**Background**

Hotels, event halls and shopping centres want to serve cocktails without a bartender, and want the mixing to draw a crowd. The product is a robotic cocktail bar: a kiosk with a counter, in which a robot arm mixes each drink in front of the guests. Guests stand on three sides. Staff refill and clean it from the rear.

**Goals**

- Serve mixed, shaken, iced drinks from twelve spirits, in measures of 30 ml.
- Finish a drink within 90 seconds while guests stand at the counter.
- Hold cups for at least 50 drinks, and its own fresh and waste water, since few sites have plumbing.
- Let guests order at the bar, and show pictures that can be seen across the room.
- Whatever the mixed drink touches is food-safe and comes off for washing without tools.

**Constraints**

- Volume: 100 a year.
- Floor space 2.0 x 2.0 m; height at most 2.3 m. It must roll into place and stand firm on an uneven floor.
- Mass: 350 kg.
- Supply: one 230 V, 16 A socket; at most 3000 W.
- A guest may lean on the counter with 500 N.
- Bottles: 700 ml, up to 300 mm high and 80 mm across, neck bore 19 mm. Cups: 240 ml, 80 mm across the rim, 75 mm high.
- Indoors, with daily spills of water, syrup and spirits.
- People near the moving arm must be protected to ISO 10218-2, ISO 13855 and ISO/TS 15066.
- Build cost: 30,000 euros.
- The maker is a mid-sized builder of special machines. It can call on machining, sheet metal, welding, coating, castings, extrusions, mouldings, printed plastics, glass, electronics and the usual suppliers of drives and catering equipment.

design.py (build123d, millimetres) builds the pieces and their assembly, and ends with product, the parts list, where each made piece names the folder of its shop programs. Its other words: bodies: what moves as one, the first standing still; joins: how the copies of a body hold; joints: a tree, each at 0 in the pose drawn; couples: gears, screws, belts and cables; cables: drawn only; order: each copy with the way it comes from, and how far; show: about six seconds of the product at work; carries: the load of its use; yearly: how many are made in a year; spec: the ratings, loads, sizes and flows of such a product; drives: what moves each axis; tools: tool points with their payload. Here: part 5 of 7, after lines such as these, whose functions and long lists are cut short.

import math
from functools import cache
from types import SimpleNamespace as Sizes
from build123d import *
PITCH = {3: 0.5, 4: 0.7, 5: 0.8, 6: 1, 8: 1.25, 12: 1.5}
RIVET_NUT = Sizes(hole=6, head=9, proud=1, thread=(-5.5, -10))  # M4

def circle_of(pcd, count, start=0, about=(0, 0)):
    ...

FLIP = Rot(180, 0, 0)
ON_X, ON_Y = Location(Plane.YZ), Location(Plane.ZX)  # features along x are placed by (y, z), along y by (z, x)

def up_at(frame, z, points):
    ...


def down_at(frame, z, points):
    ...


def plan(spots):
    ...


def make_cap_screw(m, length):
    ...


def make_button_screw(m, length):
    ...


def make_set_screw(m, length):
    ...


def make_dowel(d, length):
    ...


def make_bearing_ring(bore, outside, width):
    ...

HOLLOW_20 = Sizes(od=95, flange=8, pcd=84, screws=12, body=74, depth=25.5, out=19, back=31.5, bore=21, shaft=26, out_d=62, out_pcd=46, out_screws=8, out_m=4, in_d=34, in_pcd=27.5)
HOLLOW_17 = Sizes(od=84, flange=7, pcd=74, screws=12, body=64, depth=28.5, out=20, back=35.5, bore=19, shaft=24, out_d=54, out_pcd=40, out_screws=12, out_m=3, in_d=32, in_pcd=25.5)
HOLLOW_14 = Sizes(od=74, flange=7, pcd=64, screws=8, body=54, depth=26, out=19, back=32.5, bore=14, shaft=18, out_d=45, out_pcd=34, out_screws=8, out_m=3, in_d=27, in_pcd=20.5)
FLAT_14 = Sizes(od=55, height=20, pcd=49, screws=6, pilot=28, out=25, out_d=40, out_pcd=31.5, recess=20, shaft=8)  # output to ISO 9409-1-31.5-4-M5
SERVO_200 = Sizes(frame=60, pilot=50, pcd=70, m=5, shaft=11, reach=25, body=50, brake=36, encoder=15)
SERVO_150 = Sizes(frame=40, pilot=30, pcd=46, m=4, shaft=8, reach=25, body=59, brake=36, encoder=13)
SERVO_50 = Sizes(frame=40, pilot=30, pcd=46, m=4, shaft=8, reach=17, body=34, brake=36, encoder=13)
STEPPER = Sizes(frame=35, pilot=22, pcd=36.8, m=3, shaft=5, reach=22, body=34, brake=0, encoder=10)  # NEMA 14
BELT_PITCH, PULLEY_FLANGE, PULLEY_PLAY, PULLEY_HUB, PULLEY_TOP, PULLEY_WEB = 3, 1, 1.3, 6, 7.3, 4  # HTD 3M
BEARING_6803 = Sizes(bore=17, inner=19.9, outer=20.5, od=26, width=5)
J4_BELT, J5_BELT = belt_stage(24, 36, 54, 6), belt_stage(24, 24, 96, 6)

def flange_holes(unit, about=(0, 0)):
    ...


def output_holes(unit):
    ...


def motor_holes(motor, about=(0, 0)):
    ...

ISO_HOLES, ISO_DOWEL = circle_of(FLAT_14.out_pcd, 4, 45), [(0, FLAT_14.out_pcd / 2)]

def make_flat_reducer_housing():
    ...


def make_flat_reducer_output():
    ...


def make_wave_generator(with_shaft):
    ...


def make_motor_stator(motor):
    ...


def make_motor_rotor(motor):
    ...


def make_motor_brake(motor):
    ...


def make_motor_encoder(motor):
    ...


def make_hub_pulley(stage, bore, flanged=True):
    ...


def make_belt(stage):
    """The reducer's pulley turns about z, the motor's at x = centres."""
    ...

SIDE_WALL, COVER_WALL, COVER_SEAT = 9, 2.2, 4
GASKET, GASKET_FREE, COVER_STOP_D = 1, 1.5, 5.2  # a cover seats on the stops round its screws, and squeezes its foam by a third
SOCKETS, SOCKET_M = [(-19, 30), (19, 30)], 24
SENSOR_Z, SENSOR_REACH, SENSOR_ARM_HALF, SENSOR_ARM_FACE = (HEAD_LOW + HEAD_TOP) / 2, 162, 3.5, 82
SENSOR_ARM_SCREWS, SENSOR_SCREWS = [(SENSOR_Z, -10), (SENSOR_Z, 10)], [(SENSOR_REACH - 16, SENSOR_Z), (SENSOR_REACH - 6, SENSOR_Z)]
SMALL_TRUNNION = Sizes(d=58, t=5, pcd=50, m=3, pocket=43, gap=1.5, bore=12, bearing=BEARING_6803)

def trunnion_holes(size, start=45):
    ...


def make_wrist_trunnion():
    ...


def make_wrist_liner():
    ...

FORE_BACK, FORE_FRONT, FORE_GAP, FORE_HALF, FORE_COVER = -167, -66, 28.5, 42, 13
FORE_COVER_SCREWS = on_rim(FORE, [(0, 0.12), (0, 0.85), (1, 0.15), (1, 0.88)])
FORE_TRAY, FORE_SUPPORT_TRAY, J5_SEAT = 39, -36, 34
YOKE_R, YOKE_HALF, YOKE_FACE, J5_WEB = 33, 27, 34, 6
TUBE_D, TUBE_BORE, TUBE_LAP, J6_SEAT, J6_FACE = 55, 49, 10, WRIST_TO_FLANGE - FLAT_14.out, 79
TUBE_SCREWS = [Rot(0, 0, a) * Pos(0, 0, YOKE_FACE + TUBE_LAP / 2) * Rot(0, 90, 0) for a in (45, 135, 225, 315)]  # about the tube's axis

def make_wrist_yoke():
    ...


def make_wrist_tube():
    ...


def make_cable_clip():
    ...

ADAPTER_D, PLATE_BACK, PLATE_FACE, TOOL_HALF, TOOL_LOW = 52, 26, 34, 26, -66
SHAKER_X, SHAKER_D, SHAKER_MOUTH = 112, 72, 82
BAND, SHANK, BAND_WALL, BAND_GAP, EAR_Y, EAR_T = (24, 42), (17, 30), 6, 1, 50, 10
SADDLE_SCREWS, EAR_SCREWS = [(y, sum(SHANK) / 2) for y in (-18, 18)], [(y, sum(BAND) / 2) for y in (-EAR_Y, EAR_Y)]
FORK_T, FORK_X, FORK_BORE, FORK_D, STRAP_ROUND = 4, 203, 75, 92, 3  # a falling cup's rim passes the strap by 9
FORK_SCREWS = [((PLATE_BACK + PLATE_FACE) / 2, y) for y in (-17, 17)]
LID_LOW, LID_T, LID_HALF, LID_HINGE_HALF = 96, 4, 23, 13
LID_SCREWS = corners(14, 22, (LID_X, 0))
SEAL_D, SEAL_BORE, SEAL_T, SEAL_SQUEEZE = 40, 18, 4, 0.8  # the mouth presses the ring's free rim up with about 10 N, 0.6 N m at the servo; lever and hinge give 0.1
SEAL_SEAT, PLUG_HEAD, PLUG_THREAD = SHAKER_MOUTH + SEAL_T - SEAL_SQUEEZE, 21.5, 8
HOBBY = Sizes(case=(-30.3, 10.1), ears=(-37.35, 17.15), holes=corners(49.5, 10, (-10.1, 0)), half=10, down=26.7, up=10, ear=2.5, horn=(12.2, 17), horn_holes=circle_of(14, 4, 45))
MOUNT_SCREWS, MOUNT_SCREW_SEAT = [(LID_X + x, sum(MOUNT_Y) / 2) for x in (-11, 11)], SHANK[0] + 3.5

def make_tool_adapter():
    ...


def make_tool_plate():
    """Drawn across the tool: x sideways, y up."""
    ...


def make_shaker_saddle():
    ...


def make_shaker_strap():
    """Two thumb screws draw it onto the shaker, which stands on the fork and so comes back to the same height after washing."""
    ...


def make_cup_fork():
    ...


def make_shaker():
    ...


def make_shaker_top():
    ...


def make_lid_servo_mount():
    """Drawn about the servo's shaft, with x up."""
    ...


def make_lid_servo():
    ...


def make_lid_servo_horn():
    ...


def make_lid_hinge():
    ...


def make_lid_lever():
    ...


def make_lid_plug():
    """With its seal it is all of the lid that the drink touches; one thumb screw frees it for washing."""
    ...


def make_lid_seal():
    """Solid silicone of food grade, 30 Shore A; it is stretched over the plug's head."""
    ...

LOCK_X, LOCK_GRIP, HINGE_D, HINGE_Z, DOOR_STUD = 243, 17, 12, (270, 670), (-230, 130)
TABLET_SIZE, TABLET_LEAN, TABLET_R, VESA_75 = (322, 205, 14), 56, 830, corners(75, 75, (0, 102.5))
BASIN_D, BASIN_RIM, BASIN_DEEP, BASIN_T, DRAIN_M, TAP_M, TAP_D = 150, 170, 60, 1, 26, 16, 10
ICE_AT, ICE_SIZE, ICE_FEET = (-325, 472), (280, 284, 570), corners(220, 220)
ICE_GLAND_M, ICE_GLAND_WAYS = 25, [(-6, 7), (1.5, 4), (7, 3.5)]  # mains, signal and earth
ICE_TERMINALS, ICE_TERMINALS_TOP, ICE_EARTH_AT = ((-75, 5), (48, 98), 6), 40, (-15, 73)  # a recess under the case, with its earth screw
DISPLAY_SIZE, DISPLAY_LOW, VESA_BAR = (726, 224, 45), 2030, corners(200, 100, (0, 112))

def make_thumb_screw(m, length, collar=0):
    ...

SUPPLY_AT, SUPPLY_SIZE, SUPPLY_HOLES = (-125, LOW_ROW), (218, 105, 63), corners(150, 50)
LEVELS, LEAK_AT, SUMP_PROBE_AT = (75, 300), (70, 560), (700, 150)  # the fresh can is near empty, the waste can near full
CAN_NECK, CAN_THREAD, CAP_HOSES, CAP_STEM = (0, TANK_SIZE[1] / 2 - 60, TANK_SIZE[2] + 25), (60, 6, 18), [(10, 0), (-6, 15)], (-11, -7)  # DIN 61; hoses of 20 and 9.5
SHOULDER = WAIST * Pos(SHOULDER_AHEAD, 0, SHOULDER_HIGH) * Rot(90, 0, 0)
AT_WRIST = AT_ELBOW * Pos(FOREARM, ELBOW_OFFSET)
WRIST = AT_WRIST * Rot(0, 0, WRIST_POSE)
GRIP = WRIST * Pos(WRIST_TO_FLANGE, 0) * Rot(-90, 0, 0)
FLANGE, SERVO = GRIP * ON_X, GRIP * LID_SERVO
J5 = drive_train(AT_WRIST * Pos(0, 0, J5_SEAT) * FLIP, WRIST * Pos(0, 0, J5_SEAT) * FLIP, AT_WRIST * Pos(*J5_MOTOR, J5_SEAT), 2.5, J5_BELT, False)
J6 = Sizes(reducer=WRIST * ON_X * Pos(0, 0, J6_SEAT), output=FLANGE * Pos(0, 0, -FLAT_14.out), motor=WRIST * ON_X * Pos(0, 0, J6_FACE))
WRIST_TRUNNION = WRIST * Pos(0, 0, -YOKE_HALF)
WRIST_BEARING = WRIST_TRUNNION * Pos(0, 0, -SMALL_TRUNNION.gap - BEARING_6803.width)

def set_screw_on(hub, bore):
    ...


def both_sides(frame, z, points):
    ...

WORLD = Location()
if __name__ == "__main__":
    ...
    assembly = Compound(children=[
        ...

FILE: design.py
        *[place * make_cap_screw(3, 10) for place in both_sides(AT_WRIST, FORE_HALF + GASKET + COVER_SEAT, plan(FORE_COVER_SCREWS))],  # Forearm cover screw
        J5.motor * make_motor_stator(SERVO_50),  # J5 stator-1
        J5.motor * make_motor_rotor(SERVO_50),  # J5 rotor-1
        J5.motor * make_motor_brake(SERVO_50),  # J5 brake-1
        J5.motor * make_motor_encoder(SERVO_50),  # J5 encoder-1
        *[place * make_cap_screw(4, 12) for place in up_at(J5.motor, FORE_TRAY - J5_SEAT, motor_holes(SERVO_50))],  # J5 motor screw
        J5.reducer * make_flat_reducer_housing(),  # J5 reducer housing-1
        J5.output * make_flat_reducer_output(),  # J5 reducer output-1
        J5.wheel * Pos(0, 0, -2.5) * FLIP * make_wave_generator(True),  # J5 wave generator-1
        *[place * make_cap_screw(3, 25) for place in up_at(J5.reducer, FLAT_14.height, flange_holes(FLAT_14))],  # J5 flange screw
        J5.hub * make_hub_pulley(J5_BELT, SERVO_50.shaft),  # J5 pulley-1
        set_screw_on(J5.hub, SERVO_50.shaft) * make_set_screw(3, 4),  # J5 pulley screw-1
        J5.wheel * make_hub_pulley(J5_BELT, FLAT_14.shaft, False),  # J5 wheel-1
        set_screw_on(J5.wheel, FLAT_14.shaft) * make_set_screw(3, 4),  # J5 wheel screw-1
        J5.belt * make_belt(J5_BELT),  # J5 belt-1

        WRIST * make_wrist_yoke(),  # Wrist yoke-1
        *[place * make_cap_screw(5, 12) for place in up_at(J5.output, FLAT_14.out + J5_WEB, ISO_HOLES)],  # J5 output screw
        WRIST_TRUNNION * make_wrist_trunnion(),  # Wrist trunnion-1
        *[place * make_cap_screw(3, 8) for place in down_at(WRIST_TRUNNION, SMALL_TRUNNION.m, trunnion_holes(SMALL_TRUNNION))],  # Wrist trunnion screw
        WRIST_TRUNNION * make_wrist_liner(),  # Wrist liner-1
        WRIST_BEARING * make_bearing_ring(BEARING_6803.bore, BEARING_6803.inner, BEARING_6803.width),  # Wrist inner ring-1
        WRIST_BEARING * make_bearing_ring(BEARING_6803.outer, BEARING_6803.od, BEARING_6803.width),  # Wrist outer ring-1
        WRIST * ON_X * make_wrist_tube(),  # Wrist tube-1
        *[WRIST * ON_X * radius * Pos(0, 0, TUBE_D / 2) * make_button_screw(3, 8) for radius in TUBE_SCREWS],  # Tube screw
        WRIST * make_cable_clip(),  # Cable clip-1
        J6.motor * make_motor_stator(STEPPER),  # J6 stator-1
        J6.motor * make_motor_rotor(STEPPER),  # J6 rotor-1
        J6.motor * make_motor_encoder(STEPPER),  # J6 encoder-1
        *[place * make_cap_screw(3, 10) for place in up_at(J6.motor, J6_SEAT - 4 - J6_FACE, motor_holes(STEPPER))],  # J6 motor screw
        J6.reducer * make_flat_reducer_housing(),  # J6 reducer housing-1
        J6.output * make_flat_reducer_output(),  # J6 reducer output-1
        J6.reducer * make_wave_generator(False),  # J6 wave generator-1
        *[place * make_cap_screw(3, 25) for place in up_at(J6.reducer, FLAT_14.height, flange_holes(FLAT_14))],  # J6 flange screw

        FLANGE * make_tool_adapter(),  # Tool adapter-1
        FLANGE * make_tool_plate(),  # Tool plate-1
        *[place * make_cap_screw(5, 40) for place in up_at(FLANGE, PLATE_FACE, ISO_HOLES)],  # Tool screw
        FLANGE * Pos(*ISO_DOWEL[0], -6) * make_dowel(5, 12),  # Tool dowel-1
        GRIP * make_shaker_saddle(),  # Shaker saddle-1
        *[place * make_cap_screw(4, 12) for place in down_at(FLANGE, PLATE_BACK + 4.5, SADDLE_SCREWS)],  # Saddle screw
        GRIP * make_shaker_strap(),  # Shaker strap-1
        *[place * make_thumb_screw(4, 20, 6) for place in down_at(FLANGE, SHAKER_X - BAND_GAP / 2 - EAR_T, EAR_SCREWS)],  # Strap screw
        GRIP * Pos(0, 0, TOOL_LOW - FORK_T) * make_cup_fork(),  # Cup fork-1
        *[place * make_button_screw(4, 12) for place in down_at(GRIP, TOOL_LOW - FORK_T, FORK_SCREWS)],  # Fork screw
        GRIP * Pos(SHAKER_X, 0) * make_shaker(),  # Shaker-1
        GRIP * Pos(SHAKER_X, 0) * make_shaker_top(),  # Shaker top-1
        SERVO * make_lid_servo_mount(),  # Lid servo mount-1
        *[place * make_cap_screw(3, 16) for place in down_at(GRIP, MOUNT_SCREW_SEAT, MOUNT_SCREWS)],  # Mount screw
        SERVO * make_lid_servo(),  # Lid servo-1
        SERVO * make_lid_servo_horn(),  # Lid servo horn-1
        *[place * make_button_screw(3, 8) for place in up_at(SERVO, HOBBY.ear, HOBBY.holes)],  # Servo screw
        GRIP * make_lid_hinge(),  # Lid hinge-1
        GRIP * Pos(0, 0, LID_LOW) * make_lid_lever(),  # Lid lever-1
        *[place * make_button_screw(3, 8) for place in up_at(GRIP, LID_LOW + LID_T, LID_SCREWS)],  # Lever screw
        GRIP * Pos(SHAKER_X, 0) * make_lid_plug(),  # Lid plug-1
        GRIP * Pos(SHAKER_X, 0, LID_LOW + LID_T) * make_thumb_screw(3, 10),  # Plug screw-1
        *[place * make_button_screw(3, 8) for place in up_at(SERVO, HOBBY.horn[1] + LID_T, HOBBY.horn_holes)],  # Horn screw
        GRIP * Pos(SHAKER_X, 0, SEAL_SEAT - SEAL_T) * make_lid_seal(),  # Lid seal-1
    ])

# ================================================================ the product
def copies(name, *span):
    """Copies 1 to n, or first to last."""
    first, last = span if len(span) == 2 else (1, *span)
    return [f"{name}-{k}" for k in range(first, last + 1)]


def spot(frame, *xyz):
    return [round(v, 3) for v in (frame * Pos(*xyz or (0, 0))).position]


def way(frame, *xyz):
    return [round(v, 6) for v in ((frame * Pos(*xyz or (0, 0, 1))).position - frame.position)]


UP, DOWN, FRONT, BACK, EAST, WEST = [0, 0, 1], [0, 0, -1], [0, -1, 0], [0, 1, 0], [1, 0, 0], [-1, 0, 0]
AHEAD, RIGHT, LEFT = way(SHOULDER, 1, 0, 0), way(SHOULDER), way(SHOULDER * FLIP)
BLACK, SILVER = "#121214 paint", "#d6d8dc paint"


def step(coming_from, travel, *names):
    return {"put": list(names), "from": coming_from, "travel": travel}


def made(folder, material, finish=None, **more):
    return {"folder": folder, "material": material, "finish": finish or material, **more}


def bought(name, material, finish, grams, **more):
    return {"bought": name, "material": material, "finish": finish, "grams": grams, **more}


def standard(name, **more):
    return {"bought": name, **more}


def stainless(name):
    return {"bought": name, "material": "stainless steel 304", "finish": "stainless steel"}


def thread(m, z0, z1, at=((0, 0),), male=False, pitch=None, on=WORLD):
    return [{"male": male, "d": m, "pitch": pitch or PITCH[m], "from": spot(on, x, y, z0), "to": spot(on, x, y, z1)} for x, y in at]


def joined(kind, first, second):
    """Pairs two lists of copies off; a single copy goes with every one of the other list."""
    count = max(len(first), len(second))
    return [[first[k * len(first) // count], second[k * len(second) // count], kind] for k in range(count)]


def hinge(name, on, moves, frame, span=None, **more):
    return {"name": name, "type": "hinge", "on": on, "moves": moves, "at": spot(frame), "axis": way(frame), **({"range": span} if span else {}), **more}


PIECES = {
    # drum
    "Cross tube": made("cross_tube", "mild steel S235", BLACK),
    "Frame rail": made("frame_rail", "mild steel S235", BLACK),
    "Front stub": made("frame_rail", "mild steel S235", BLACK),
    "Rear stub": made("rear_stub", "mild steel S235", BLACK),
    "Castor pad": made("castor_pad", "mild steel S235", BLACK),
    "Floor pan": made("floor_pan", "steel DC01", BLACK),
    "Upright": made("upright", "mild steel S235", BLACK),
    "Column": made("column", "mild steel S235", BLACK),
    "Splash wall": made("splash_wall", "steel DC01", BLACK),
    "Sump kerb": made("sump_kerb", "steel DC01", BLACK),
    "Post seat": made("post_seat", "mild steel S235", BLACK),
    "Deck": made("deck", "steel DC01", BLACK),
    "Switch hood": made("switch_hood", "steel DC01", BLACK),
    "Deck kerb": made("deck_kerb", "steel DC01", BLACK),
    "Lead cover": made("lead_cover", "steel DC01", BLACK),
    "Arm seat": made("arm_seat", "mild steel S235", BLACK),
    "Drum skin": made("drum_skin", "steel DC01", BLACK),
    "Rear wall": made("rear_wall", "steel DC01", BLACK),
    "Door": made("door", "steel DC01", BLACK),
    "Left hinge leaf": bought("cabinet hinge 12 x 60 with weld-on knuckle and screw-on leaf, left", "mild steel S235", BLACK, 45),
    "Left hinge knuckle": bought("cabinet hinge 12 x 60 with weld-on knuckle and screw-on leaf, left", "mild steel S235", BLACK, 19),
    "Right hinge leaf": bought("cabinet hinge 12 x 60 with weld-on knuckle and screw-on leaf, right", "mild steel S235", BLACK, 45),
    "Right hinge knuckle": bought("cabinet hinge 12 x 60 with weld-on knuckle and screw-on leaf, right", "mild steel S235", BLACK, 19),
    "Rear wall nut": standard("CLINCH M3"),
    "Hinge screw": standard("ISO7380 M3x6"),
    "Lock barrel": bought("cabinet cam lock M19, grip 17, cam 35, keyed alike", "zinc", "chrome", 18, threads=thread(19, 0, -LOCK_GRIP, male=True, pitch=1)),
    "Lock plug": bought("cabinet cam lock M19, grip 17, cam 35, keyed alike", "zinc", "zinc steel", 22),
    "Lock nut": bought("cabinet cam lock M19, grip 17, cam 35, keyed alike", "steel", "zinc steel", 3, threads=thread(19, 0, 3, pitch=1)),
    "Castor body": bought("levelling castor, plate 90 x 90, wheel 63, 500 kg", "aluminium", "#e8e2d0 paint", 700),
    "Castor wheel": bought("levelling castor, plate 90 x 90, wheel 63, 500 kg", "PA6", "black plastic", 100),
    "Castor foot": bought("levelling castor, plate 90 x 90, wheel 63, 500 kg", "rubber NBR", "black rubber", 150),
    "Castor screw": standard("ISO4762 M8x12"),
    "Skirt light": bought("addressable RGB LED strip 12 V 7 W a metre, 12 wide, 4 m", "silicone", "#5a14e0 plastic", 140),
    "Waist light": bought("addressable RGB LED strip 12 V 7 W a metre, 16 wide, 3.1 m", "silicone", "#8c28e6 plastic", 140),
    # electrics
    "Electrical plate": made("electrical_plate", "galvanised steel DX51D", "zinc steel"),
    "Rivet nut": bought("blind rivet nut M4, flat head, sheet 0.5-3, steel", "steel", "zinc steel", 1.4, threads=thread(4, *RIVET_NUT.thread)),
    "Plate screw": standard("ISO7380 M4x16"),
    "Plate nut": standard("CLINCH M4"),
    "Servo drive": bought("servo drive 48 V DC, 10 A, 30 A peak, set lower for its motor, 24 V logic supply, pulse input, absolute encoder input and safe repeater, brake output, quick stop, safely limited torque and two-channel safe torque off", "aluminium", "dark grey paint", 380),
    "Stepper drive": bought("closed-loop stepper drive 48 V DC, 3 A, 24 V logic supply, pulse input, absolute encoder input and safe repeater, quick stop and two-channel safe torque off", "aluminium", "dark grey paint", 300),
    "Motion card": bought("six-axis motion controller 24 V 10 W, RS-232, 16 inputs, 16 outputs, PWM and 6 V for a servo", "aluminium", "aluminium", 450),
    "Host computer": bought("fanless computer 12 V 30 W with 4G router, two HDMI, USB, RS-232", "aluminium", "black paint", 800),
    "Unit screw": standard("ISO7380 M4x6"),
    "Drive supply": bought("enclosed power supply 48 V 1000 W, 21 A, twice that for 5 s, 218 x 105 x 63", "aluminium", "aluminium", 1500, threads=thread(4, 0, 4.5, SUPPLY_HOLES)),
    "Supply screw": standard("ISO7380 M4x6"),
    "DIN rail": bought("top-hat rail EN 60715, 35 x 7.5, 350 long", "steel", "zinc steel", 117),
    "Supply rail": bought("top-hat rail EN 60715, 35 x 7.5, 170 long", "steel", "zinc steel", 57),
    "Rail screw": standard("ISO7380 M4x6"),
    "Residual current breaker": bought("RCBO 230 V, C16, 30 mA, two poles, with rail clip", "PA6", "white plastic", 200),
    "Branch breaker": bought("circuit breaker 230 V, C10, with rail clip", "PA6", "white plastic", 110),
    "Contactor": bought("contactor 230 V 18 A, coil 24 V DC, mirror contact, with rail clip", "PA6", "dark grey plastic", 480),
    "Safety relay": bought("configurable safety relay 24 V, eight two-channel inputs, monitored reset, contactor feedback, instant and delayed outputs, with rail clip", "PA6", "yellow plastic", 300),
    "Motion monitor": bought("safe motion monitor 24 V 5 W for six axes, with kinematics, safely limited speed of the tool and two safety outputs, with rail clip", "PA6", "yellow plastic", 300),
    "Control supply": bought("rail power supply 230 V to 24 V, 240 W, 10 A, 63 x 125 x 114, with rail clip", "aluminium", "aluminium", 1000),
    "Light supply": bought("rail power supply 230 V to 12 V, 360 W, 30 A, 85 x 125 x 129, with rail clip", "aluminium", "aluminium", 1500),
    "Brake chopper": bought("shunt regulator 56 V with its own resistor, 50 W, 500 W peak, with rail clip", "aluminium", "aluminium", 210),
    "Earth terminals": bought("earth terminals 6 mm2, eight ways, with rail clip and end stop", "PA6", "green plastic", 170),
    "Terminal row": bought("distribution terminals 32 A, eight ways, each with its fuse and its return, with rail clip and end stop", "PA6", "grey plastic", 180),
    "Drum light controller": bought("pixel LED controller 12 V 10 A, eight outputs with electronic fuses of 1 to 3 A, with rail clip", "ABS", "grey plastic", 200),
    "Relay board": made("relay_board", "FR4", "green plastic"),
    "Relay standoff": standard("STANDOFF M3x8"),
    "Relay board screw": standard("ISO7380 M3x6"),
    "Earth stud": standard("STUD M5x16"),
    "Earth washer": bought("toothed lock washer DIN 6798 A 5.3", "spring steel", "zinc steel", 0.25),
    "Earth nut": standard("ISO4032 M5"),
    "Fan frame": bought("cabinet fan 120 square, 25 deep, 24 V 4 W, 135 m3/h", "PBT-GF30", "black plastic", 102),
    "Fan rotor": bought("cabinet fan 120 square, 25 deep, 24 V 4 W, 135 m3/h", "PBT-GF30", "dark grey plastic", 70),
    "Fan guard": bought("finger guard for a fan 120 square, holes 105, gaps of 6", "PA6", "black plastic", 40),
    "Fan nut": standard("CLINCH M4"),
    "Fan screw": standard("ISO7380 M4x35"),
    "Presence sensor": bought("safety laser scanner 24 V 4 W, 275 deg, two protective fields to 3 m at once, each with two safety outputs", "aluminium", "yellow paint", 670),
    "Scanner nut": standard("CLINCH M4"),
    "Scanner screw": standard("ISO7380 M4x8"),
    "Stop button body": bought("emergency stop mushroom 40 for a 22 hole, twist release, two NC contacts 24 V 3 A", "PA6", "black plastic", 14, threads=thread(22, -0.5, -13, male=True, pitch=1.5)),
    "Stop button head": bought("emergency stop mushroom 40 for a 22 hole, twist release, two NC contacts 24 V 3 A", "PA6", "red plastic", 14),
    "Stop button nut": bought("emergency stop mushroom 40 for a 22 hole, twist release, two NC contacts 24 V 3 A", "PA6", "grey plastic", 4, threads=thread(22, 0, 6, pitch=1.5)),
    "Stop button contacts": bought("emergency stop mushroom 40 for a 22 hole, twist release, two NC contacts 24 V 3 A", "PA6", "grey plastic", 28),
    "Reset button body": bought("push button 22 mm, blue, spring return, one NO contact 24 V 3 A", "PA6", "black plastic", 14, threads=thread(22, -0.5, -13, male=True, pitch=1.5)),
    "Reset button head": bought("push button 22 mm, blue, spring return, one NO contact 24 V 3 A", "PA6", "blue plastic", 2),
    "Reset button nut": bought("push button 22 mm, blue, spring return, one NO contact 24 V 3 A", "PA6", "grey plastic", 4, threads=thread(22, 0, 6, pitch=1.5)),
    "Reset button contacts": bought("push button 22 mm, blue, spring return, one NO contact 24 V 3 A", "PA6", "grey plastic", 28),
    "Main switch body": bought("rotary main switch 22 mm, 230 V 20 A, two poles", "PA6", "black plastic", 14, threads=thread(22, -0.5, -13, male=True, pitch=1.5)),
    "Main switch knob": bought("rotary main switch 22 mm, 230 V 20 A, two poles", "PA6", "black plastic", 8),
    "Main switch nut": bought("rotary main switch 22 mm, 230 V 20 A, two poles", "PA6", "grey plastic", 4, threads=thread(22, 0, 6, pitch=1.5)),
    "Main switch contacts": bought("rotary main switch 22 mm, 230 V 20 A, two poles", "PA6", "grey plastic", 28),
    "Mains inlet": bought("IEC appliance inlet C20, 16 A 250 V, screwed", "PA6", "black plastic", 22),
    "Inlet screw": standard("ISO7380 M3x6"),
    "Deck grommet": bought("quick-fit rubber grommet for a 40 mm hole, 40 x 32, 2 mm panel", "rubber", "black rubber", 6, flexible=True),
    "Arm lead grommet": bought("split sealing grommet for a 40 mm hole, one cable of 11, 2 mm panel", "rubber EPDM", "black rubber", 9, flexible=True),
    "Hose grommet": bought("split sealing grommet for a 40 mm hole, hoses of 6.4 and 8, 2 mm panel", "rubber EPDM", "black rubber", 9, flexible=True),
    "Screen grommet": bought("split sealing grommet for a 40 mm hole, cables of 4, 6 and 4, 2 mm panel", "rubber EPDM", "black rubber", 9, flexible=True),
    "Wide grommet": bought("quick-fit rubber grommet for a 25 mm hole, 25 x 19, 2 mm panel", "rubber", "black rubber", 2.8, flexible=True),
    "Small grommet": bought("quick-fit rubber grommet for a 16 mm hole, 16 x 12, 2 mm panel", "rubber", "black rubber", 1.3, flexible=True),
    "Lead grommet": bought("quick-fit rubber grommet for a 12 mm hole, 12 x 8, 2 mm panel", "rubber", "black rubber", 0.9, flexible=True),
    "Ice maker gland": bought("cable gland M25 with nut and an insert for cables of 7, 4 and 3.5, IP68", "PA6", "black plastic", 19, threads=thread(ICE_GLAND_M, 0, -8, male=True, pitch=1.5)),
    "Ice maker gland nut": bought("cable gland M25 with nut and an insert for cables of 7, 4 and 3.5, IP68", "PA6", "black plastic", 2.7, threads=thread(ICE_GLAND_M, 0, 6, pitch=1.5)),
    "Cable bush": bought("nylon cable bush for a 29 hole, bore 26, 20 long, with collar", "PA6", "black plastic", 2.8),
    # plumbing
    "Rinse pump": bought("diaphragm water pump 24 V 40 W, 3 l/min, 4 bar, with pressure switch", "PP", "black plastic", 750),
    "Water filter": bought("in-line carbon water filter 10 inch with bracket", "PP", "white plastic", 380),
    "Rinse valve": bought("water solenoid valve 24 V 5 W, closed at rest", "PP", "white plastic", 110),
    "Plumbing screw": stainless("ISO7380 M4x8"),
    "Plumbing nut": standard("CLINCH M4"),
    "Drip tray": made("drip_tray", "stainless steel 304", "stainless steel"),
    "Tray end": made("tray_end", "stainless steel 304", "stainless steel"),
    "Leak probe": bought("water leak sensor 24 V, for a tray's floor, self-adhesive", "ABS", "white plastic", 12),
    "Tank": bought("water can 18 l, neck DIN 61", "HDPE", "white plastic", 880, threads=thread(CAN_THREAD[0], CAN_NECK[2], CAN_NECK[2] - CAN_THREAD[2], [CAN_NECK[:2]], True, CAN_THREAD[1])),
    **{f"{can} level switch": bought(f"can cap DIN 61 with float switch 24 V, stem {CAN_NECK[2] - level}, with plug", "PP", "black plastic", 60, threads=thread(CAN_THREAD[0], 0, -CAN_THREAD[2], pitch=CAN_THREAD[1])) for can, level in zip(("Fresh", "Waste"), LEVELS)},
    # counter
    "Counter top": made("counter_top", "steel DC01", BLACK),
    "Counter rim": made("counter_rim", "steel DC01", BLACK),
    "Well wall": made("well_wall", "steel DC01", BLACK),
    "Counter end": made("counter_end", "steel DC01", BLACK),
    "Platform": made("platform", "steel DC01", BLACK),
    "Counter leg": made("counter_leg", "mild steel S235", BLACK),
    "Glass tab": made("glass_tab", "steel DC01", BLACK),
    "Glass pad": bought("FOOT 20x3", "rubber", "black rubber", 1),
    "Counter foot": made("counter_foot", "steel DC01", BLACK),
    "Deck nut": standard("CLINCH M6"),
    "Leg screw": stainless("ISO7380 M6x10"),
    "Mirror": made("mirror", "acrylic", "#48d8e8 plastic"),
    "Deck glass": bought("toughened half-mirror glass 6 mm, cut to shape", "glass", "clear", 13940),
    "Well light": bought("addressable RGB LED strip 12 V 7 W a metre, 12 wide, 2.5 m", "silicone", "#30e0ff plastic", 90),
    "Platform light": bought("addressable RGB LED strip 12 V 7 W a metre, 10 wide, 1.2 m", "silicone", "#30e0ff plastic", 35),
    "Pad collar": made("pad_collar", "aluminium 6061-T6", "aluminium"),
    "Collar screw": stainless("ISO7380 M3x8"),
    "Serving pad": made("serving_pad", "acrylic", "#f2dce6 opal plastic"),
    "Pad gasket": made("pad_gasket", "foam", "black rubber"),
    "Pad sensor": bought("photoelectric sensor 24 V for clear objects, 10 round, flush, IP67", "PC", "white plastic", 1),
    "Pad board": made("pad_board", "FR4", "white plastic"),
    "Pad standoff": standard("STANDOFF M3x6"),
    "Pad board screw": standard("ISO7380 M3x6"),
    "Pad screw": stainless("ISO7380 M3x16"),
    "Cup": bought("drinking cup 240 ml", "PS", "clear", 16, prop=True),
    "Ordering screen case": bought("touch screen 13.3 inch, 12 V 10 W, VESA 75", "aluminium", "aluminium", 800, threads=thread(4, -TABLET_SIZE[2], 7 - TABLET_SIZE[2], VESA_75)),
    "Ordering screen face": bought("touch screen 13.3 inch, 12 V 10 W, VESA 75", "glass", "#2c3442 plastic", 180),
    "Tablet stand": made("tablet_stand", "mild steel S235", BLACK),
    "Tablet screw": stainless("ISO7380 M4x10"),
    "Guard": made("guard", "mild steel S235", "#3a3a3e paint"),
    "Stand screw": stainless("ISO7380 M6x12"),
    "Stand nut": standard("CLINCH M6"),
    "Guard screw": stainless("ISO7380 M4x8"),
    "Guard nut": standard("CLINCH M4"),
    "Basin": made("basin", "stainless steel 304", "stainless steel"),
    "Drain": bought("basin drain M26 with O-ring and nut, for a 20 hose", "stainless steel 304", "stainless steel", 70, threads=thread(DRAIN_M, 0, -28, male=True, pitch=1.5)),
    "Drain nut": bought("basin drain M26 with O-ring and nut, for a 20 hose", "stainless steel 304", "stainless steel", 16, threads=thread(26, 0, 6, pitch=1.5)),
    "Tap fitting": bought("bulkhead compression fitting for 10 tube, M16, with O-ring and nut", "stainless steel 304", "stainless steel", 90, threads=thread(TAP_M, 0, -24, male=True, pitch=1.5)),
    "Tap nut": bought("bulkhead compression fitting for 10 tube, M16, with O-ring and nut", "stainless steel 304", "stainless steel", 10, threads=thread(16, 0, 6, pitch=1.5)),
    "Tap": made("tap", "stainless steel 304", "stainless steel"),
    "Ice maker": bought("pellet ice maker and dispenser 230 V 380 W, pellets of 8, 25 kg a day, with thermostat and cut-out", "steel", "#101018 paint", 14000,
                        threads=thread(6, 0, 12, ICE_FEET) + thread(4, ICE_TERMINALS_TOP, ICE_TERMINALS_TOP + 10, [ICE_EARTH_AT])),
    "Ice maker screw": stainless("ISO4762 M6x12"),
    "Ice maker earth washer": bought("toothed lock washer DIN 6798 A 4.3", "spring steel", "zinc steel", 0.15),
    "Ice maker earth screw": standard("ISO7380 M4x8"),
    # cup tower
    "Tower shell": made("tower_shell", "aluminium 5052-H32", BLACK),
    "Tower end": made("tower_end", "aluminium 5052-H32", BLACK),
    "Tower shelf": made("tower_shelf", "aluminium 5052-H32", BLACK),
    "Shelf grommet": bought("quick-fit rubber grommet for a 12 mm hole, 12 x 8, 6 mm panel", "rubber", "black rubber", 1.3, flexible=True),
    "Tower door": made("tower_door", "aluminium 5052-H32", BLACK),
    "Tower door screw": bought("knurled thumb screw M3 x 6, low, head 12 x 2.5", "steel", "blackened steel", 2.5, threads=thread(3, 0, -6, male=True)),
    "Tower nut": standard("CLINCH M3"),
    "Level pane": made("level_pane", "acrylic", "#7a4cf0 plastic"),
    "Cup pane": made("cup_pane", "acrylic", "#d8b4e0 plastic"),
    "Cup dropper": bought("cup dropper for 80 mm cups, 24 V 6 W, with empty switch", "ABS", "white plastic", 320),
    "Dropper screw": standard("ISO7380 M4x10"),
    "Cup stack": bought("stack of 60 drinking cups 240 ml", "PS", "clear", 960, prop=True),
    "Tower screw": standard("ISO7380 M4x8"),
    # posts and canopy
    "Post": made("post", "stainless steel 304", "stainless steel"),
    "Post foot": made("post_foot", "stainless steel 304", "stainless steel"),
    "Post plug": made("post_plug", "stainless steel 304", "stainless steel"),
    "Post shims": bought("pack of slotted shims 30 x 30, slot 9, of 0.05 to 1, 2 in all", "stainless steel 304", "stainless steel", 12),
    "Post foot washer": bought("hardened clamping washer DIN 6340 M8, 23 x 4", "steel", "blackened steel", 11.3),
    "Post foot screw": standard("ISO4762 M8x30"),
    "Post trim": made("post_trim", "steel DC01", BLACK),
    "Post cap": made("post_cap", "mild steel S235", "zinc steel"),
    "Post head screw": standard("ISO4762 M8x25"),
    "Post light": bought("addressable RGB LED strip 12 V 7 W a metre, 16 wide, 1 m", "silicone", "#c832c8 plastic", 45),
    "Soffit": made("soffit", "aluminium 5052-H32", BLACK),
    "Fascia": made("fascia", "aluminium 5052-H32", BLACK),
    "Rear fascia": made("rear_fascia", "aluminium 5052-H32", BLACK),
    "Cross rib": made("cross_rib", "aluminium 6063-T6", BLACK),
    "Front rib": made("front_rib", "aluminium 6063-T6", BLACK),
    "Middle rib": made("middle_rib", "aluminium 6063-T6", BLACK),
    "Rear rib": made("rear_rib", "aluminium 6063-T6", BLACK),
    "Canopy seat": made("canopy_seat", "aluminium 5052-H32", BLACK),
    "Hanger plate": made("hanger_plate", "aluminium 5052-H32", BLACK),
    "Controller pad": made("controller_pad", "aluminium 5052-H32", BLACK),
    "Roof pillar": made("roof_pillar", "aluminium 6061-T6", BLACK),
    "Roof": made("roof", "aluminium 5052-H32", BLACK),
    "Roof screw": stainless("ISO7380 M5x12"),
    "Roof grommet": bought("quick-fit rubber grommet for a 40 mm hole, 40 x 32, 1.5 mm panel", "rubber", "black rubber", 6, flexible=True),
    "Ring light": bought("addressable RGB LED strip 12 V 7 W a metre, side bending, 12 x 6, 5.2 m", "silicone", "#8c3cf0 plastic", 420),
    "Lead sleeve": bought("silicone tube 6.4 x 3.2 (1/4 x 1/8 inch), 10 long", "silicone", "black rubber", 0.25),
    "Light controller": bought("pixel LED controller 12 V 20 A, eight fused outputs, USB", "ABS", "grey plastic", 220),
    "Light controller screw": standard("ISO7380 M4x8"),
    "Display case": bought("bar display 29 inch, picture 698 x 196, 24 V 45 W, VESA 200 x 100", "ABS", "black plastic", 2900, threads=thread(4, -DISPLAY_SIZE[2], 7 - DISPLAY_SIZE[2], VESA_BAR)),
    "Display face": bought("bar display 29 inch, picture 698 x 196, 24 V 45 W, VESA 200 x 100", "glass", "#9a92a8 plastic", 500),
    "Display bracket": made("display_bracket", "aluminium 5052-H32", BLACK),
    "Display screw": standard("ISO7380 M4x10"),
    "Bracket screw": stainless("ISO7380 M5x16"),
    # twelve stations
    "Hanger": made("hanger", "aluminium 6061-T6", "aluminium"),
    "Hanger screw": standard("ISO4762 M8x25"),
    "Hanger light": bought("addressable RGB LED strip 12 V 7 W a metre, 10 wide, 0.4 m", "silicone", "#ff3c3c plastic", 12),
    "Inner tie": made("inner_tie", "stainless steel 304", "#2a2a2e paint"),
    "Outer tie": made("outer_tie", "stainless steel 304", "#2a2a2e paint"),
    "Tie screw": stainless("ISO7380 M4x12"),
    "Valve holder": made("valve_holder", "aluminium 5052-H32", "aluminium"),
    "Holder screw": stainless("ISO7380 M5x35"),
    "Valve body": bought("spirit measuring valve 30 ml with cross lever, return spring and cork, lifted by 20 N at most", "PC", "chrome", 85),
    "Valve plunger": bought("spirit measuring valve 30 ml with cross lever, return spring and cork, lifted by 20 N at most", "acetal (POM)", "black plastic", 20),
    "Bottle": bought("spirit bottle 700 ml, neck bore 19", "glass", "clear", 1150, prop=True),
    "Bottle stay": made("bottle_stay", "aluminium 5052-H32", "black anodised aluminium"),
    "Stay pad": bought("FOOT 20x3", "rubber", "black rubber", 1),
    "Stay screw": bought("knurled thumb screw M4 x 12, low, head 16 x 3.5", "stainless steel 304", "stainless steel", 6.5, threads=thread(4, 0, -12, male=True)),
    # arm: base and J1
    "Foot plate": made("foot_plate", "aluminium 6061-T6", "black paint"),
    "Base shell": made("base_shell", "aluminium 6061-T6", SILVER),
    "Base head": made("base_head", "aluminium 6061-T6", SILVER),
    "Foot bolt": stainless("ISO4762 M8x25"),
    "Shell screw": standard("ISO4762 M5x16"),
    "Head screw": standard("ISO4762 M4x16"),
    "Waist motor plate": made("waist_motor_plate", "mild steel S235", "zinc steel"),
    "Motor post": bought("hexagon standoff M5 x 35, male and female", "steel", "zinc steel", 14, threads=thread(5, 0, -8, male=True) + thread(5, 35, 25)),
    "Motor post screw": standard("ISO4762 M5x12"),
    "J1 stator": bought("servo motor 48 V 200 W, 0.64 N m, 3000 rpm, 5000 at most, with slim 24 V spring brake of 0.62 N m and multi-turn absolute encoder", "aluminium", "black paint", 560, threads=thread(SERVO_200.m, 0, -8, motor_holes(SERVO_200))),
    "J1 rotor": bought("servo motor 48 V 200 W, 0.64 N m, 3000 rpm, 5000 at most, with slim 24 V spring brake of 0.62 N m and multi-turn absolute encoder", "steel", "steel", 190),
    "J1 brake": bought("servo motor 48 V 200 W, 0.64 N m, 3000 rpm, 5000 at most, with slim 24 V spring brake of 0.62 N m and multi-turn absolute encoder", "steel", "dark grey paint", 170),
    "J1 encoder": bought("servo motor 48 V 200 W, 0.64 N m, 3000 rpm, 5000 at most, with slim 24 V spring brake of 0.62 N m and multi-turn absolute encoder", "PA6", "black plastic", 50),
    "J1 motor screw": standard("ISO4762 M5x10"),
    "J1 reducer housing": bought("strain wave reducer, size 20, hollow shaft 21, 50 to 1, 25 N m, 56 peak, crossed roller bearing, sealed", "steel", "steel", 938),
    "J1 reducer output": bought("strain wave reducer, size 20, hollow shaft 21, 50 to 1, 25 N m, 56 peak, crossed roller bearing, sealed", "steel", "steel", 276, threads=thread(HOLLOW_20.out_m, HOLLOW_20.out, HOLLOW_20.out - 2 * HOLLOW_20.out_m, output_holes(HOLLOW_20))),
    "J1 wave generator": bought("strain wave reducer, size 20, hollow shaft 21, 50 to 1, 25 N m, 56 peak, crossed roller bearing, sealed", "steel", "steel", 120, threads=thread(3, -HOLLOW_20.back, 5 - HOLLOW_20.back, circle_of(HOLLOW_20.in_pcd, 6))),
    "J1 flange screw": standard("ISO4762 M3x16"),
    "J1 output screw": standard("ISO4762 M4x14"),
    "J1 wheel": bought("timing pulley HTD 3M, 48 teeth, for a 9 belt, no flanges, screwed on, bore 21", "aluminium", "aluminium", 27),
    "J1 wheel screw": standard("ISO4762 M3x8"),
    "J1 pulley": bought("timing pulley HTD 3M, 32 teeth, for a 9 belt, bore 11", "aluminium", "aluminium", 22, threads=thread(3, SERVO_200.shaft / 2, SERVO_200.shaft / 2 + 4, [(0, PULLEY_HUB / 2)], on=ON_X)),
    "J1 pulley screw": standard("ISO4026 M3x4"),
    "J1 belt": bought("timing belt HTD 225-3M-9", "rubber CR", "black rubber", 4.9),
    "Connector box": made("connector_box", "PA12", SILVER),
    "Box screw": stainless("ISO4762 M4x12"),
    "Arm socket": bought("hybrid circular panel socket M24, keyed, 6 poles of 20 A and 22 of 5 A, with nut", "zinc", "nickel", 40, threads=thread(SOCKET_M, 0, -12, male=True, pitch=1.5) + thread(SOCKET_M, 3, 13, male=True, pitch=1.5)),
    "Arm socket nut": bought("hybrid circular panel socket M24, keyed, 6 poles of 20 A and 22 of 5 A, with nut", "zinc", "nickel", 7, threads=thread(24, 0, 4, pitch=1.5)),
    "Arm plug": bought("hybrid circular cable plug M24, keyed, 6 poles of 20 A and 22 of 5 A", "zinc", "black plastic", 60, threads=thread(SOCKET_M, 4, 13, pitch=1.5)),
    "Sensor arm": made("sensor_arm", "aluminium 6061-T6", SILVER),
    "Sensor arm screw": stainless("ISO4762 M3x12"),
    "Cup sensor": bought("photoelectric sensor 24 V, diffuse, 300 mm", "PBT-GF30", "black plastic", 20, threads=thread(3, SENSOR_ARM_HALF, SENSOR_ARM_HALF + 7, SENSOR_SCREWS, on=ON_X)),
    "Sensor screw": stainless("ISO4762 M3x12"),
    # arm: turret and J2
    "Neck": made("neck", "aluminium 6061-T6", SILVER),
    "Turret": made("turret", "aluminium 6061-T6", SILVER),
    "Turret support": made("turret_support", "aluminium 6061-T6", SILVER),
    "Neck screw": standard("ISO4762 M6x20"),
    "Neck dowel": standard("ISO2338 5x16"),
    "Waist sleeve": made("waist_sleeve", "aluminium 6061-T6", "aluminium"),
    "Turret shutter": made("turret_shutter", "PA12", SILVER),
    "Turret screw": standard("ISO4762 M5x20"),
    "Turret dowel": standard("ISO2338 5x16"),
    "Turret gasket": made("turret_gasket", "foam", "dark grey rubber"),
    "Turret cover right": made("turret_cover_right", "PA12", SILVER),
    "Turret cover left": made("turret_cover_left", "PA12", SILVER),
    "Turret cover screw": stainless("ISO4762 M3x10"),
    "J2 stator": bought("servo motor 48 V 200 W, 0.64 N m, 3000 rpm, 5000 at most, with 24 V spring brake of 0.64 N m and multi-turn absolute encoder", "aluminium", "black paint", 560, threads=thread(SERVO_200.m, 0, -8, motor_holes(SERVO_200))),
    "J2 rotor": bought("servo motor 48 V 200 W, 0.64 N m, 3000 rpm, 5000 at most, with 24 V spring brake of 0.64 N m and multi-turn absolute encoder", "steel", "steel", 200),
    "J2 brake": bought("servo motor 48 V 200 W, 0.64 N m, 3000 rpm, 5000 at most, with 24 V spring brake of 0.64 N m and multi-turn absolute encoder", "steel", "dark grey paint", 390),
    "J2 encoder": bought("servo motor 48 V 200 W, 0.64 N m, 3000 rpm, 5000 at most, with 24 V spring brake of 0.64 N m and multi-turn absolute encoder", "PA6", "black plastic", 50),
    "J2 motor screw": standard("ISO4762 M5x12"),
    "J2 reducer housing": bought("strain wave reducer, high-torque size 20, hollow shaft 21, 100 to 1, 52 N m, 107 peak, crossed roller bearing, sealed", "steel", "steel", 938),
    "J2 reducer output": bought("strain wave reducer, high-torque size 20, hollow shaft 21, 100 to 1, 52 N m, 107 peak, crossed roller bearing, sealed", "steel", "steel", 276, threads=thread(HOLLOW_20.out_m, HOLLOW_20.out, HOLLOW_20.out - 2 * HOLLOW_20.out_m, output_holes(HOLLOW_20))),
    "J2 wave generator": bought("strain wave reducer, high-torque size 20, hollow shaft 21, 100 to 1, 52 N m, 107 peak, crossed roller bearing, sealed", "steel", "steel", 120, threads=thread(3, -HOLLOW_20.back, 5 - HOLLOW_20.back, circle_of(HOLLOW_20.in_pcd, 6))),
    "J2 flange screw": standard("ISO4762 M3x16"),
    "J2 output screw": standard("ISO4762 M4x14"),
    "J2 wheel": bought("timing pulley HTD 3M, 48 teeth, for a 9 belt, no flanges, screwed on, bore 21", "aluminium", "aluminium", 27),
    "J2 wheel screw": standard("ISO4762 M3x8"),
    "J2 pulley": bought("timing pulley HTD 3M, 32 teeth, for a 9 belt, bore 11", "aluminium", "aluminium", 22, threads=thread(3, SERVO_200.shaft / 2, SERVO_200.shaft / 2 + 4, [(0, PULLEY_HUB / 2)], on=ON_X)),
    "J2 pulley screw": standard("ISO4026 M3x4"),
    "J2 belt": bought("timing belt HTD 351-3M-9", "rubber CR", "black rubber", 7.6),
    "Trunnion": made("trunnion", "aluminium 6061-T6", "aluminium"),
    "Trunnion liner": made("trunnion_liner", "PA12", "white plastic"),
    "Trunnion screw": standard("ISO4762 M4x10"),
    "Bearing inner ring": standard("BEARING 6805"),
    "Bearing outer ring": standard("BEARING 6805"),
    # arm: upper arm and J3
    "Upper arm": made("upper_arm", "aluminium 6061-T6", SILVER),
    "Upper arm cheek": made("upper_arm_cheek", "aluminium 6061-T6", SILVER),
    "Upper arm support": made("upper_arm_support", "aluminium 6061-T6", SILVER),
    "Core plug": made("core_plug", "PA12", SILVER),
    "Cheek screw": standard("ISO4762 M5x40"),
    "Support screw": standard("ISO4762 M5x35"),
    "Knee dowel": standard("ISO2338 5x16"),
    "Upper arm gasket": made("upper_arm_gasket", "foam", "dark grey rubber"),
    "Upper arm cover right": made("upper_arm_cover_right", "PA12", SILVER),
    "Upper arm cover left": made("upper_arm_cover_left", "PA12", SILVER),
    "Upper arm cover screw": stainless("ISO4762 M3x10"),
    "J3 stator": bought("servo motor 48 V 150 W, 0.48 N m, 3000 rpm, 5000 at most, with 24 V spring brake of 0.48 N m and multi-turn absolute encoder", "aluminium", "black paint", 380, threads=thread(SERVO_150.m, 0, -8, motor_holes(SERVO_150))),
    "J3 rotor": bought("servo motor 48 V 150 W, 0.48 N m, 3000 rpm, 5000 at most, with 24 V spring brake of 0.48 N m and multi-turn absolute encoder", "steel", "steel", 110),
    "J3 brake": bought("servo motor 48 V 150 W, 0.48 N m, 3000 rpm, 5000 at most, with 24 V spring brake of 0.48 N m and multi-turn absolute encoder", "steel", "dark grey paint", 200),
    "J3 encoder": bought("servo motor 48 V 150 W, 0.48 N m, 3000 rpm, 5000 at most, with 24 V spring brake of 0.48 N m and multi-turn absolute encoder", "PA6", "black plastic", 30),
    "J3 motor screw": standard("ISO4762 M4x10"),
    "J3 reducer housing": bought("strain wave reducer, high-torque size 17, hollow shaft 19, 50 to 1, 21 N m, 44 peak, crossed roller bearing, sealed", "steel", "steel", 680),
    "J3 reducer output": bought("strain wave reducer, high-torque size 17, hollow shaft 19, 50 to 1, 21 N m, 44 peak, crossed roller bearing, sealed", "steel", "steel", 200, threads=thread(HOLLOW_17.out_m, HOLLOW_17.out, HOLLOW_17.out - 2 * HOLLOW_17.out_m, output_holes(HOLLOW_17))),
    "J3 wave generator": bought("strain wave reducer, high-torque size 17, hollow shaft 19, 50 to 1, 21 N m, 44 peak, crossed roller bearing, sealed", "steel", "steel", 120, threads=thread(3, -HOLLOW_17.back, 5 - HOLLOW_17.back, circle_of(HOLLOW_17.in_pcd, 6))),
    "J3 flange screw": standard("ISO4762 M3x16"),
    "J3 output screw": standard("ISO4762 M3x10"),
    "J3 wheel": bought("timing pulley HTD 3M, 42 teeth, for a 9 belt, no flanges, screwed on, bore 19", "aluminium", "aluminium", 19),
    "J3 wheel screw": standard("ISO4762 M3x8"),
    "J3 pulley": bought("timing pulley HTD 3M, 30 teeth, for a 9 belt, bore 8", "aluminium", "aluminium", 20, threads=thread(3, SERVO_150.shaft / 2, SERVO_150.shaft / 2 + 4, [(0, PULLEY_HUB / 2)], on=ON_X)),
    "J3 pulley screw": standard("ISO4026 M3x4"),
    "J3 belt": bought("timing belt HTD 357-3M-9", "rubber CR", "black rubber", 7.7),
    # arm: elbow and J4
    "Elbow": made("elbow", "aluminium 6061-T6", SILVER),
    "Elbow cap": made("elbow_cap", "PA12", SILVER),
    "Cap screw": stainless("ISO4762 M3x20"),
    "Cap nose screw": stainless("ISO4762 M3x6"),
    "Cap bridge": made("cap_bridge", "mild steel S235", "zinc steel"),
    "Bridge screw": standard("ISO4762 M3x10"),
    "Shim pack": bought("pack of shim rings DIN 988 4 x 8, 1.5 in all", "steel", "steel", 0.4),
    "Roll motor bracket": made("roll_motor_bracket", "steel DC01", "zinc steel"),
    "Roll bracket screw": standard("ISO4762 M4x10"),
    "J4 stator": bought("servo motor 48 V 50 W, 0.16 N m, 3000 rpm, 5000 at most, with slim 24 V spring brake of 0.14 N m and multi-turn absolute encoder", "aluminium", "black paint", 210, threads=thread(SERVO_50.m, 0, -8, motor_holes(SERVO_50))),
    "J4 rotor": bought("servo motor 48 V 50 W, 0.16 N m, 3000 rpm, 5000 at most, with slim 24 V spring brake of 0.14 N m and multi-turn absolute encoder", "steel", "steel", 60),
    "J4 brake": bought("servo motor 48 V 50 W, 0.16 N m, 3000 rpm, 5000 at most, with slim 24 V spring brake of 0.14 N m and multi-turn absolute encoder", "steel", "dark grey paint", 70),
    "J4 encoder": bought("servo motor 48 V 50 W, 0.16 N m, 3000 rpm, 5000 at most, with slim 24 V spring brake of 0.14 N m and multi-turn absolute encoder", "PA6", "black plastic", 30),
    "J4 motor screw": standard("ISO4762 M4x8"),
    "J4 reducer housing": bought("strain wave reducer, size 14, hollow shaft 14, 50 to 1, 5.4 N m, 18 peak, crossed roller bearing, sealed", "steel", "steel", 483),

    "J4 reducer output": bought("strain wave reducer, size 14, hollow shaft 14, 50 to 1, 5.4 N m, 18 peak, crossed roller bearing, sealed", "steel", "steel", 142, threads=thread(HOLLOW_14.out_m, HOLLOW_14.out, HOLLOW_14.out - 2 * HOLLOW_14.out_m, output_holes(HOLLOW_14))),
    "J4 wave generator": bought("strain wave reducer, size 14, hollow shaft 14, 50 to 1, 5.4 N m, 18 peak, crossed roller bearing, sealed", "steel", "steel", 60, threads=thread(3, -HOLLOW_14.back, 5 - HOLLOW_14.back, circle_of(HOLLOW_14.in_pcd, 6))),
    "J4 flange screw": standard("ISO4762 M3x16"),
    "J4 output screw": standard("ISO4762 M3x25"),
    "J4 wheel": bought("timing pulley HTD 3M, 36 teeth, for a 6 belt, no flanges, screwed on, bore 14", "aluminium", "aluminium", 11),
    "J4 wheel screw": standard("ISO4762 M3x8"),
    "J4 pulley": bought("timing pulley HTD 3M, 24 teeth, for a 6 belt, bore 8", "aluminium", "aluminium", 11, threads=thread(3, SERVO_50.shaft / 2, SERVO_50.shaft / 2 + 4, [(0, PULLEY_HUB / 2)], on=ON_X)),
    "J4 pulley screw": standard("ISO4026 M3x4"),
    "J4 belt": bought("timing belt HTD 162-3M-6", "rubber CR", "black rubber", 2.3),
    # arm: forearm and J5
    "Roll hub": made("roll_hub", "aluminium 6061-T6", SILVER),
    "Roll sleeve": made("roll_sleeve", "aluminium 6061-T6", "aluminium"),
    "Forearm": made("forearm", "aluminium 6061-T6", SILVER),
    "Forearm support": made("forearm_support", "aluminium 6061-T6", SILVER),
    "Forearm shutter": made("forearm_shutter", "PA12", SILVER),
    "Forearm screw": standard("ISO4762 M3x16"),
    "Forearm dowel": standard("ISO2338 3x10"),
    "Cable block": made("cable_block", "aluminium 6061-T6", SILVER),
    "Block screw": standard("ISO4762 M3x16"),
    "Tool cable gland": standard("GLAND M12", finish="black plastic"),
    "Forearm gasket": made("forearm_gasket", "foam", "dark grey rubber"),
    "Forearm cover right": made("forearm_cover_right", "PA12", SILVER),
    "Forearm cover left": made("forearm_cover_left", "PA12", SILVER),
    "Forearm cover screw": stainless("ISO4762 M3x10"),
    "J5 stator": bought("servo motor 48 V 50 W, 0.16 N m, 3000 rpm, 5000 at most, with 24 V spring brake of 0.16 N m and multi-turn absolute encoder", "aluminium", "black paint", 210, threads=thread(SERVO_50.m, 0, -8, motor_holes(SERVO_50))),
    "J5 rotor": bought("servo motor 48 V 50 W, 0.16 N m, 3000 rpm, 5000 at most, with 24 V spring brake of 0.16 N m and multi-turn absolute encoder", "steel", "steel", 70),
    "J5 brake": bought("servo motor 48 V 50 W, 0.16 N m, 3000 rpm, 5000 at most, with 24 V spring brake of 0.16 N m and multi-turn absolute encoder", "steel", "dark grey paint", 190),
    "J5 encoder": bought("servo motor 48 V 50 W, 0.16 N m, 3000 rpm, 5000 at most, with 24 V spring brake of 0.16 N m and multi-turn absolute encoder", "PA6", "black plastic", 30),
    "J5 motor screw": standard("ISO4762 M4x12"),
    "J5 reducer housing": bought("strain wave reducer, flat size 14, input shaft 8, 100 to 1, 5.4 N m, 19 peak, crossed roller bearing, sealed", "steel", "steel", 170),
    "J5 reducer output": bought("strain wave reducer, flat size 14, input shaft 8, 100 to 1, 5.4 N m, 19 peak, crossed roller bearing, sealed", "steel", "steel", 110, threads=thread(5, FLAT_14.out, FLAT_14.out - 7, ISO_HOLES)),
    "J5 wave generator": bought("strain wave reducer, flat size 14, input shaft 8, 100 to 1, 5.4 N m, 19 peak, crossed roller bearing, sealed", "steel", "steel", 50),
    "J5 flange screw": standard("ISO4762 M3x25"),
    "J5 pulley": bought("timing pulley HTD 3M, 24 teeth, for a 6 belt, bore 8", "aluminium", "aluminium", 11, threads=thread(3, SERVO_50.shaft / 2, SERVO_50.shaft / 2 + 4, [(0, PULLEY_HUB / 2)], on=ON_X)),
    "J5 pulley screw": standard("ISO4026 M3x4"),
    "J5 wheel": bought("timing pulley HTD 3M, 24 teeth, for a 6 belt, no flanges, bore 8", "aluminium", "aluminium", 10, threads=thread(3, FLAT_14.shaft / 2, FLAT_14.shaft / 2 + 4, [(0, PULLEY_HUB / 2)], on=ON_X)),
    "J5 wheel screw": standard("ISO4026 M3x4"),
    "J5 belt": bought("timing belt HTD 288-3M-6", "rubber CR", "black rubber", 4.1),
    # arm: wrist and J6
    "Wrist yoke": made("wrist_yoke", "aluminium 6061-T6", SILVER),
    "J5 output screw": standard("ISO4762 M5x12"),
    "Wrist trunnion": made("wrist_trunnion", "aluminium 6061-T6", "aluminium"),
    "Wrist trunnion screw": standard("ISO4762 M3x8"),
    "Wrist liner": made("wrist_liner", "PA12", "white plastic"),
    "Wrist inner ring": standard("BEARING 6803"),
    "Wrist outer ring": standard("BEARING 6803"),
    "Wrist tube": made("wrist_tube", "aluminium 6061-T6", SILVER),
    "Tube screw": stainless("ISO7380 M3x8"),
    "Cable clip": bought("self-adhesive cable clip for round tube, for a 4 cable", "PA6", "white plastic", 0.7),
    "J6 stator": bought("stepper motor NEMA 14, 0.18 N m, 1.5 A, with battery-free multi-turn absolute encoder", "aluminium", "black paint", 140, threads=thread(STEPPER.m, 0, -8, motor_holes(STEPPER))),
    "J6 rotor": bought("stepper motor NEMA 14, 0.18 N m, 1.5 A, with battery-free multi-turn absolute encoder", "steel", "steel", 35),
    "J6 encoder": bought("stepper motor NEMA 14, 0.18 N m, 1.5 A, with battery-free multi-turn absolute encoder", "PA6", "black plastic", 15),
    "J6 motor screw": standard("ISO4762 M3x10"),
    "J6 reducer housing": bought("strain wave reducer, flat size 14, input bore 5 with flat, 50 to 1, 3.7 N m, 12 peak, crossed roller bearing, sealed", "steel", "steel", 170),
    "J6 reducer output": bought("strain wave reducer, flat size 14, input bore 5 with flat, 50 to 1, 3.7 N m, 12 peak, crossed roller bearing, sealed", "steel", "steel", 110, threads=thread(5, FLAT_14.out, FLAT_14.out - 7, ISO_HOLES)),
    "J6 wave generator": bought("strain wave reducer, flat size 14, input bore 5 with flat, 50 to 1, 3.7 N m, 12 peak, crossed roller bearing, sealed", "steel", "steel", 50),
    "J6 flange screw": standard("ISO4762 M3x25"),
    # tool
    "Tool adapter": made("tool_adapter", "aluminium 6061-T6", "black anodised aluminium"),
    "Tool plate": made("tool_plate", "aluminium 6061-T6", "black anodised aluminium"),
    "Tool screw": stainless("ISO4762 M5x40"),
    "Tool dowel": standard("ISO2338 5x12"),
    "Shaker saddle": made("shaker_saddle", "aluminium 6061-T6", "black anodised aluminium"),
    "Saddle screw": stainless("ISO4762 M4x12"),
    "Shaker strap": made("shaker_strap", "aluminium 6061-T6", "black anodised aluminium"),
    "Strap screw": bought("knurled thumb screw M4 x 20, with collar, head 16 x 9.5", "stainless steel 304", "stainless steel", 10, threads=thread(4, 0, -20, male=True)),
    "Cup fork": made("cup_fork", "stainless steel 304", "stainless steel"),
    "Fork screw": stainless("ISO7380 M4x12"),
    "Shaker": bought("shaker 350 ml with a domed top, open neck 30, no strainer", "stainless steel 304", "stainless steel", 120),
    "Shaker top": bought("shaker 350 ml with a domed top, open neck 30, no strainer", "stainless steel 304", "stainless steel", 45),
    "Lid servo mount": made("lid_servo_mount", "aluminium 5052-H32", "black anodised aluminium"),
    "Mount screw": stainless("ISO4762 M3x16"),
    "Lid servo": bought("digital hobby servo 6 V, 40 x 20, sealed IP67, metal gears, 180 deg, 2 N m, with round aluminium horn", "PA6", "black plastic", 58.8),
    "Lid servo horn": bought("digital hobby servo 6 V, 40 x 20, sealed IP67, metal gears, 180 deg, 2 N m, with round aluminium horn", "aluminium", "aluminium", 4, threads=thread(3, *HOBBY.horn[::-1], HOBBY.horn_holes)),
    "Servo screw": stainless("ISO7380 M3x8"),
    "Lid hinge": made("lid_hinge", "aluminium 5052-H32", "aluminium"),
    "Lid lever": made("lid_lever", "aluminium 5052-H32", "aluminium"),
    "Lever screw": stainless("ISO7380 M3x8"),
    "Lid plug": made("lid_plug", "acetal (POM)", "white plastic"),
    "Plug screw": bought("knurled thumb screw M3 x 10, low, head 12 x 2.5", "stainless steel 304", "stainless steel", 2.7, threads=thread(3, 0, -10, male=True)),
    "Horn screw": stainless("ISO7380 M3x8"),
    "Lid seal": made("lid_seal", "silicone", "white rubber"),
}

BODIES = {
    "frame": [],
    "left door": ["Door-1", "Left hinge knuckle-1", "Right hinge knuckle-2", "Lock barrel-1", "Lock nut-1", "Earth stud-5", "Earth washer-5", "Earth nut-5"],
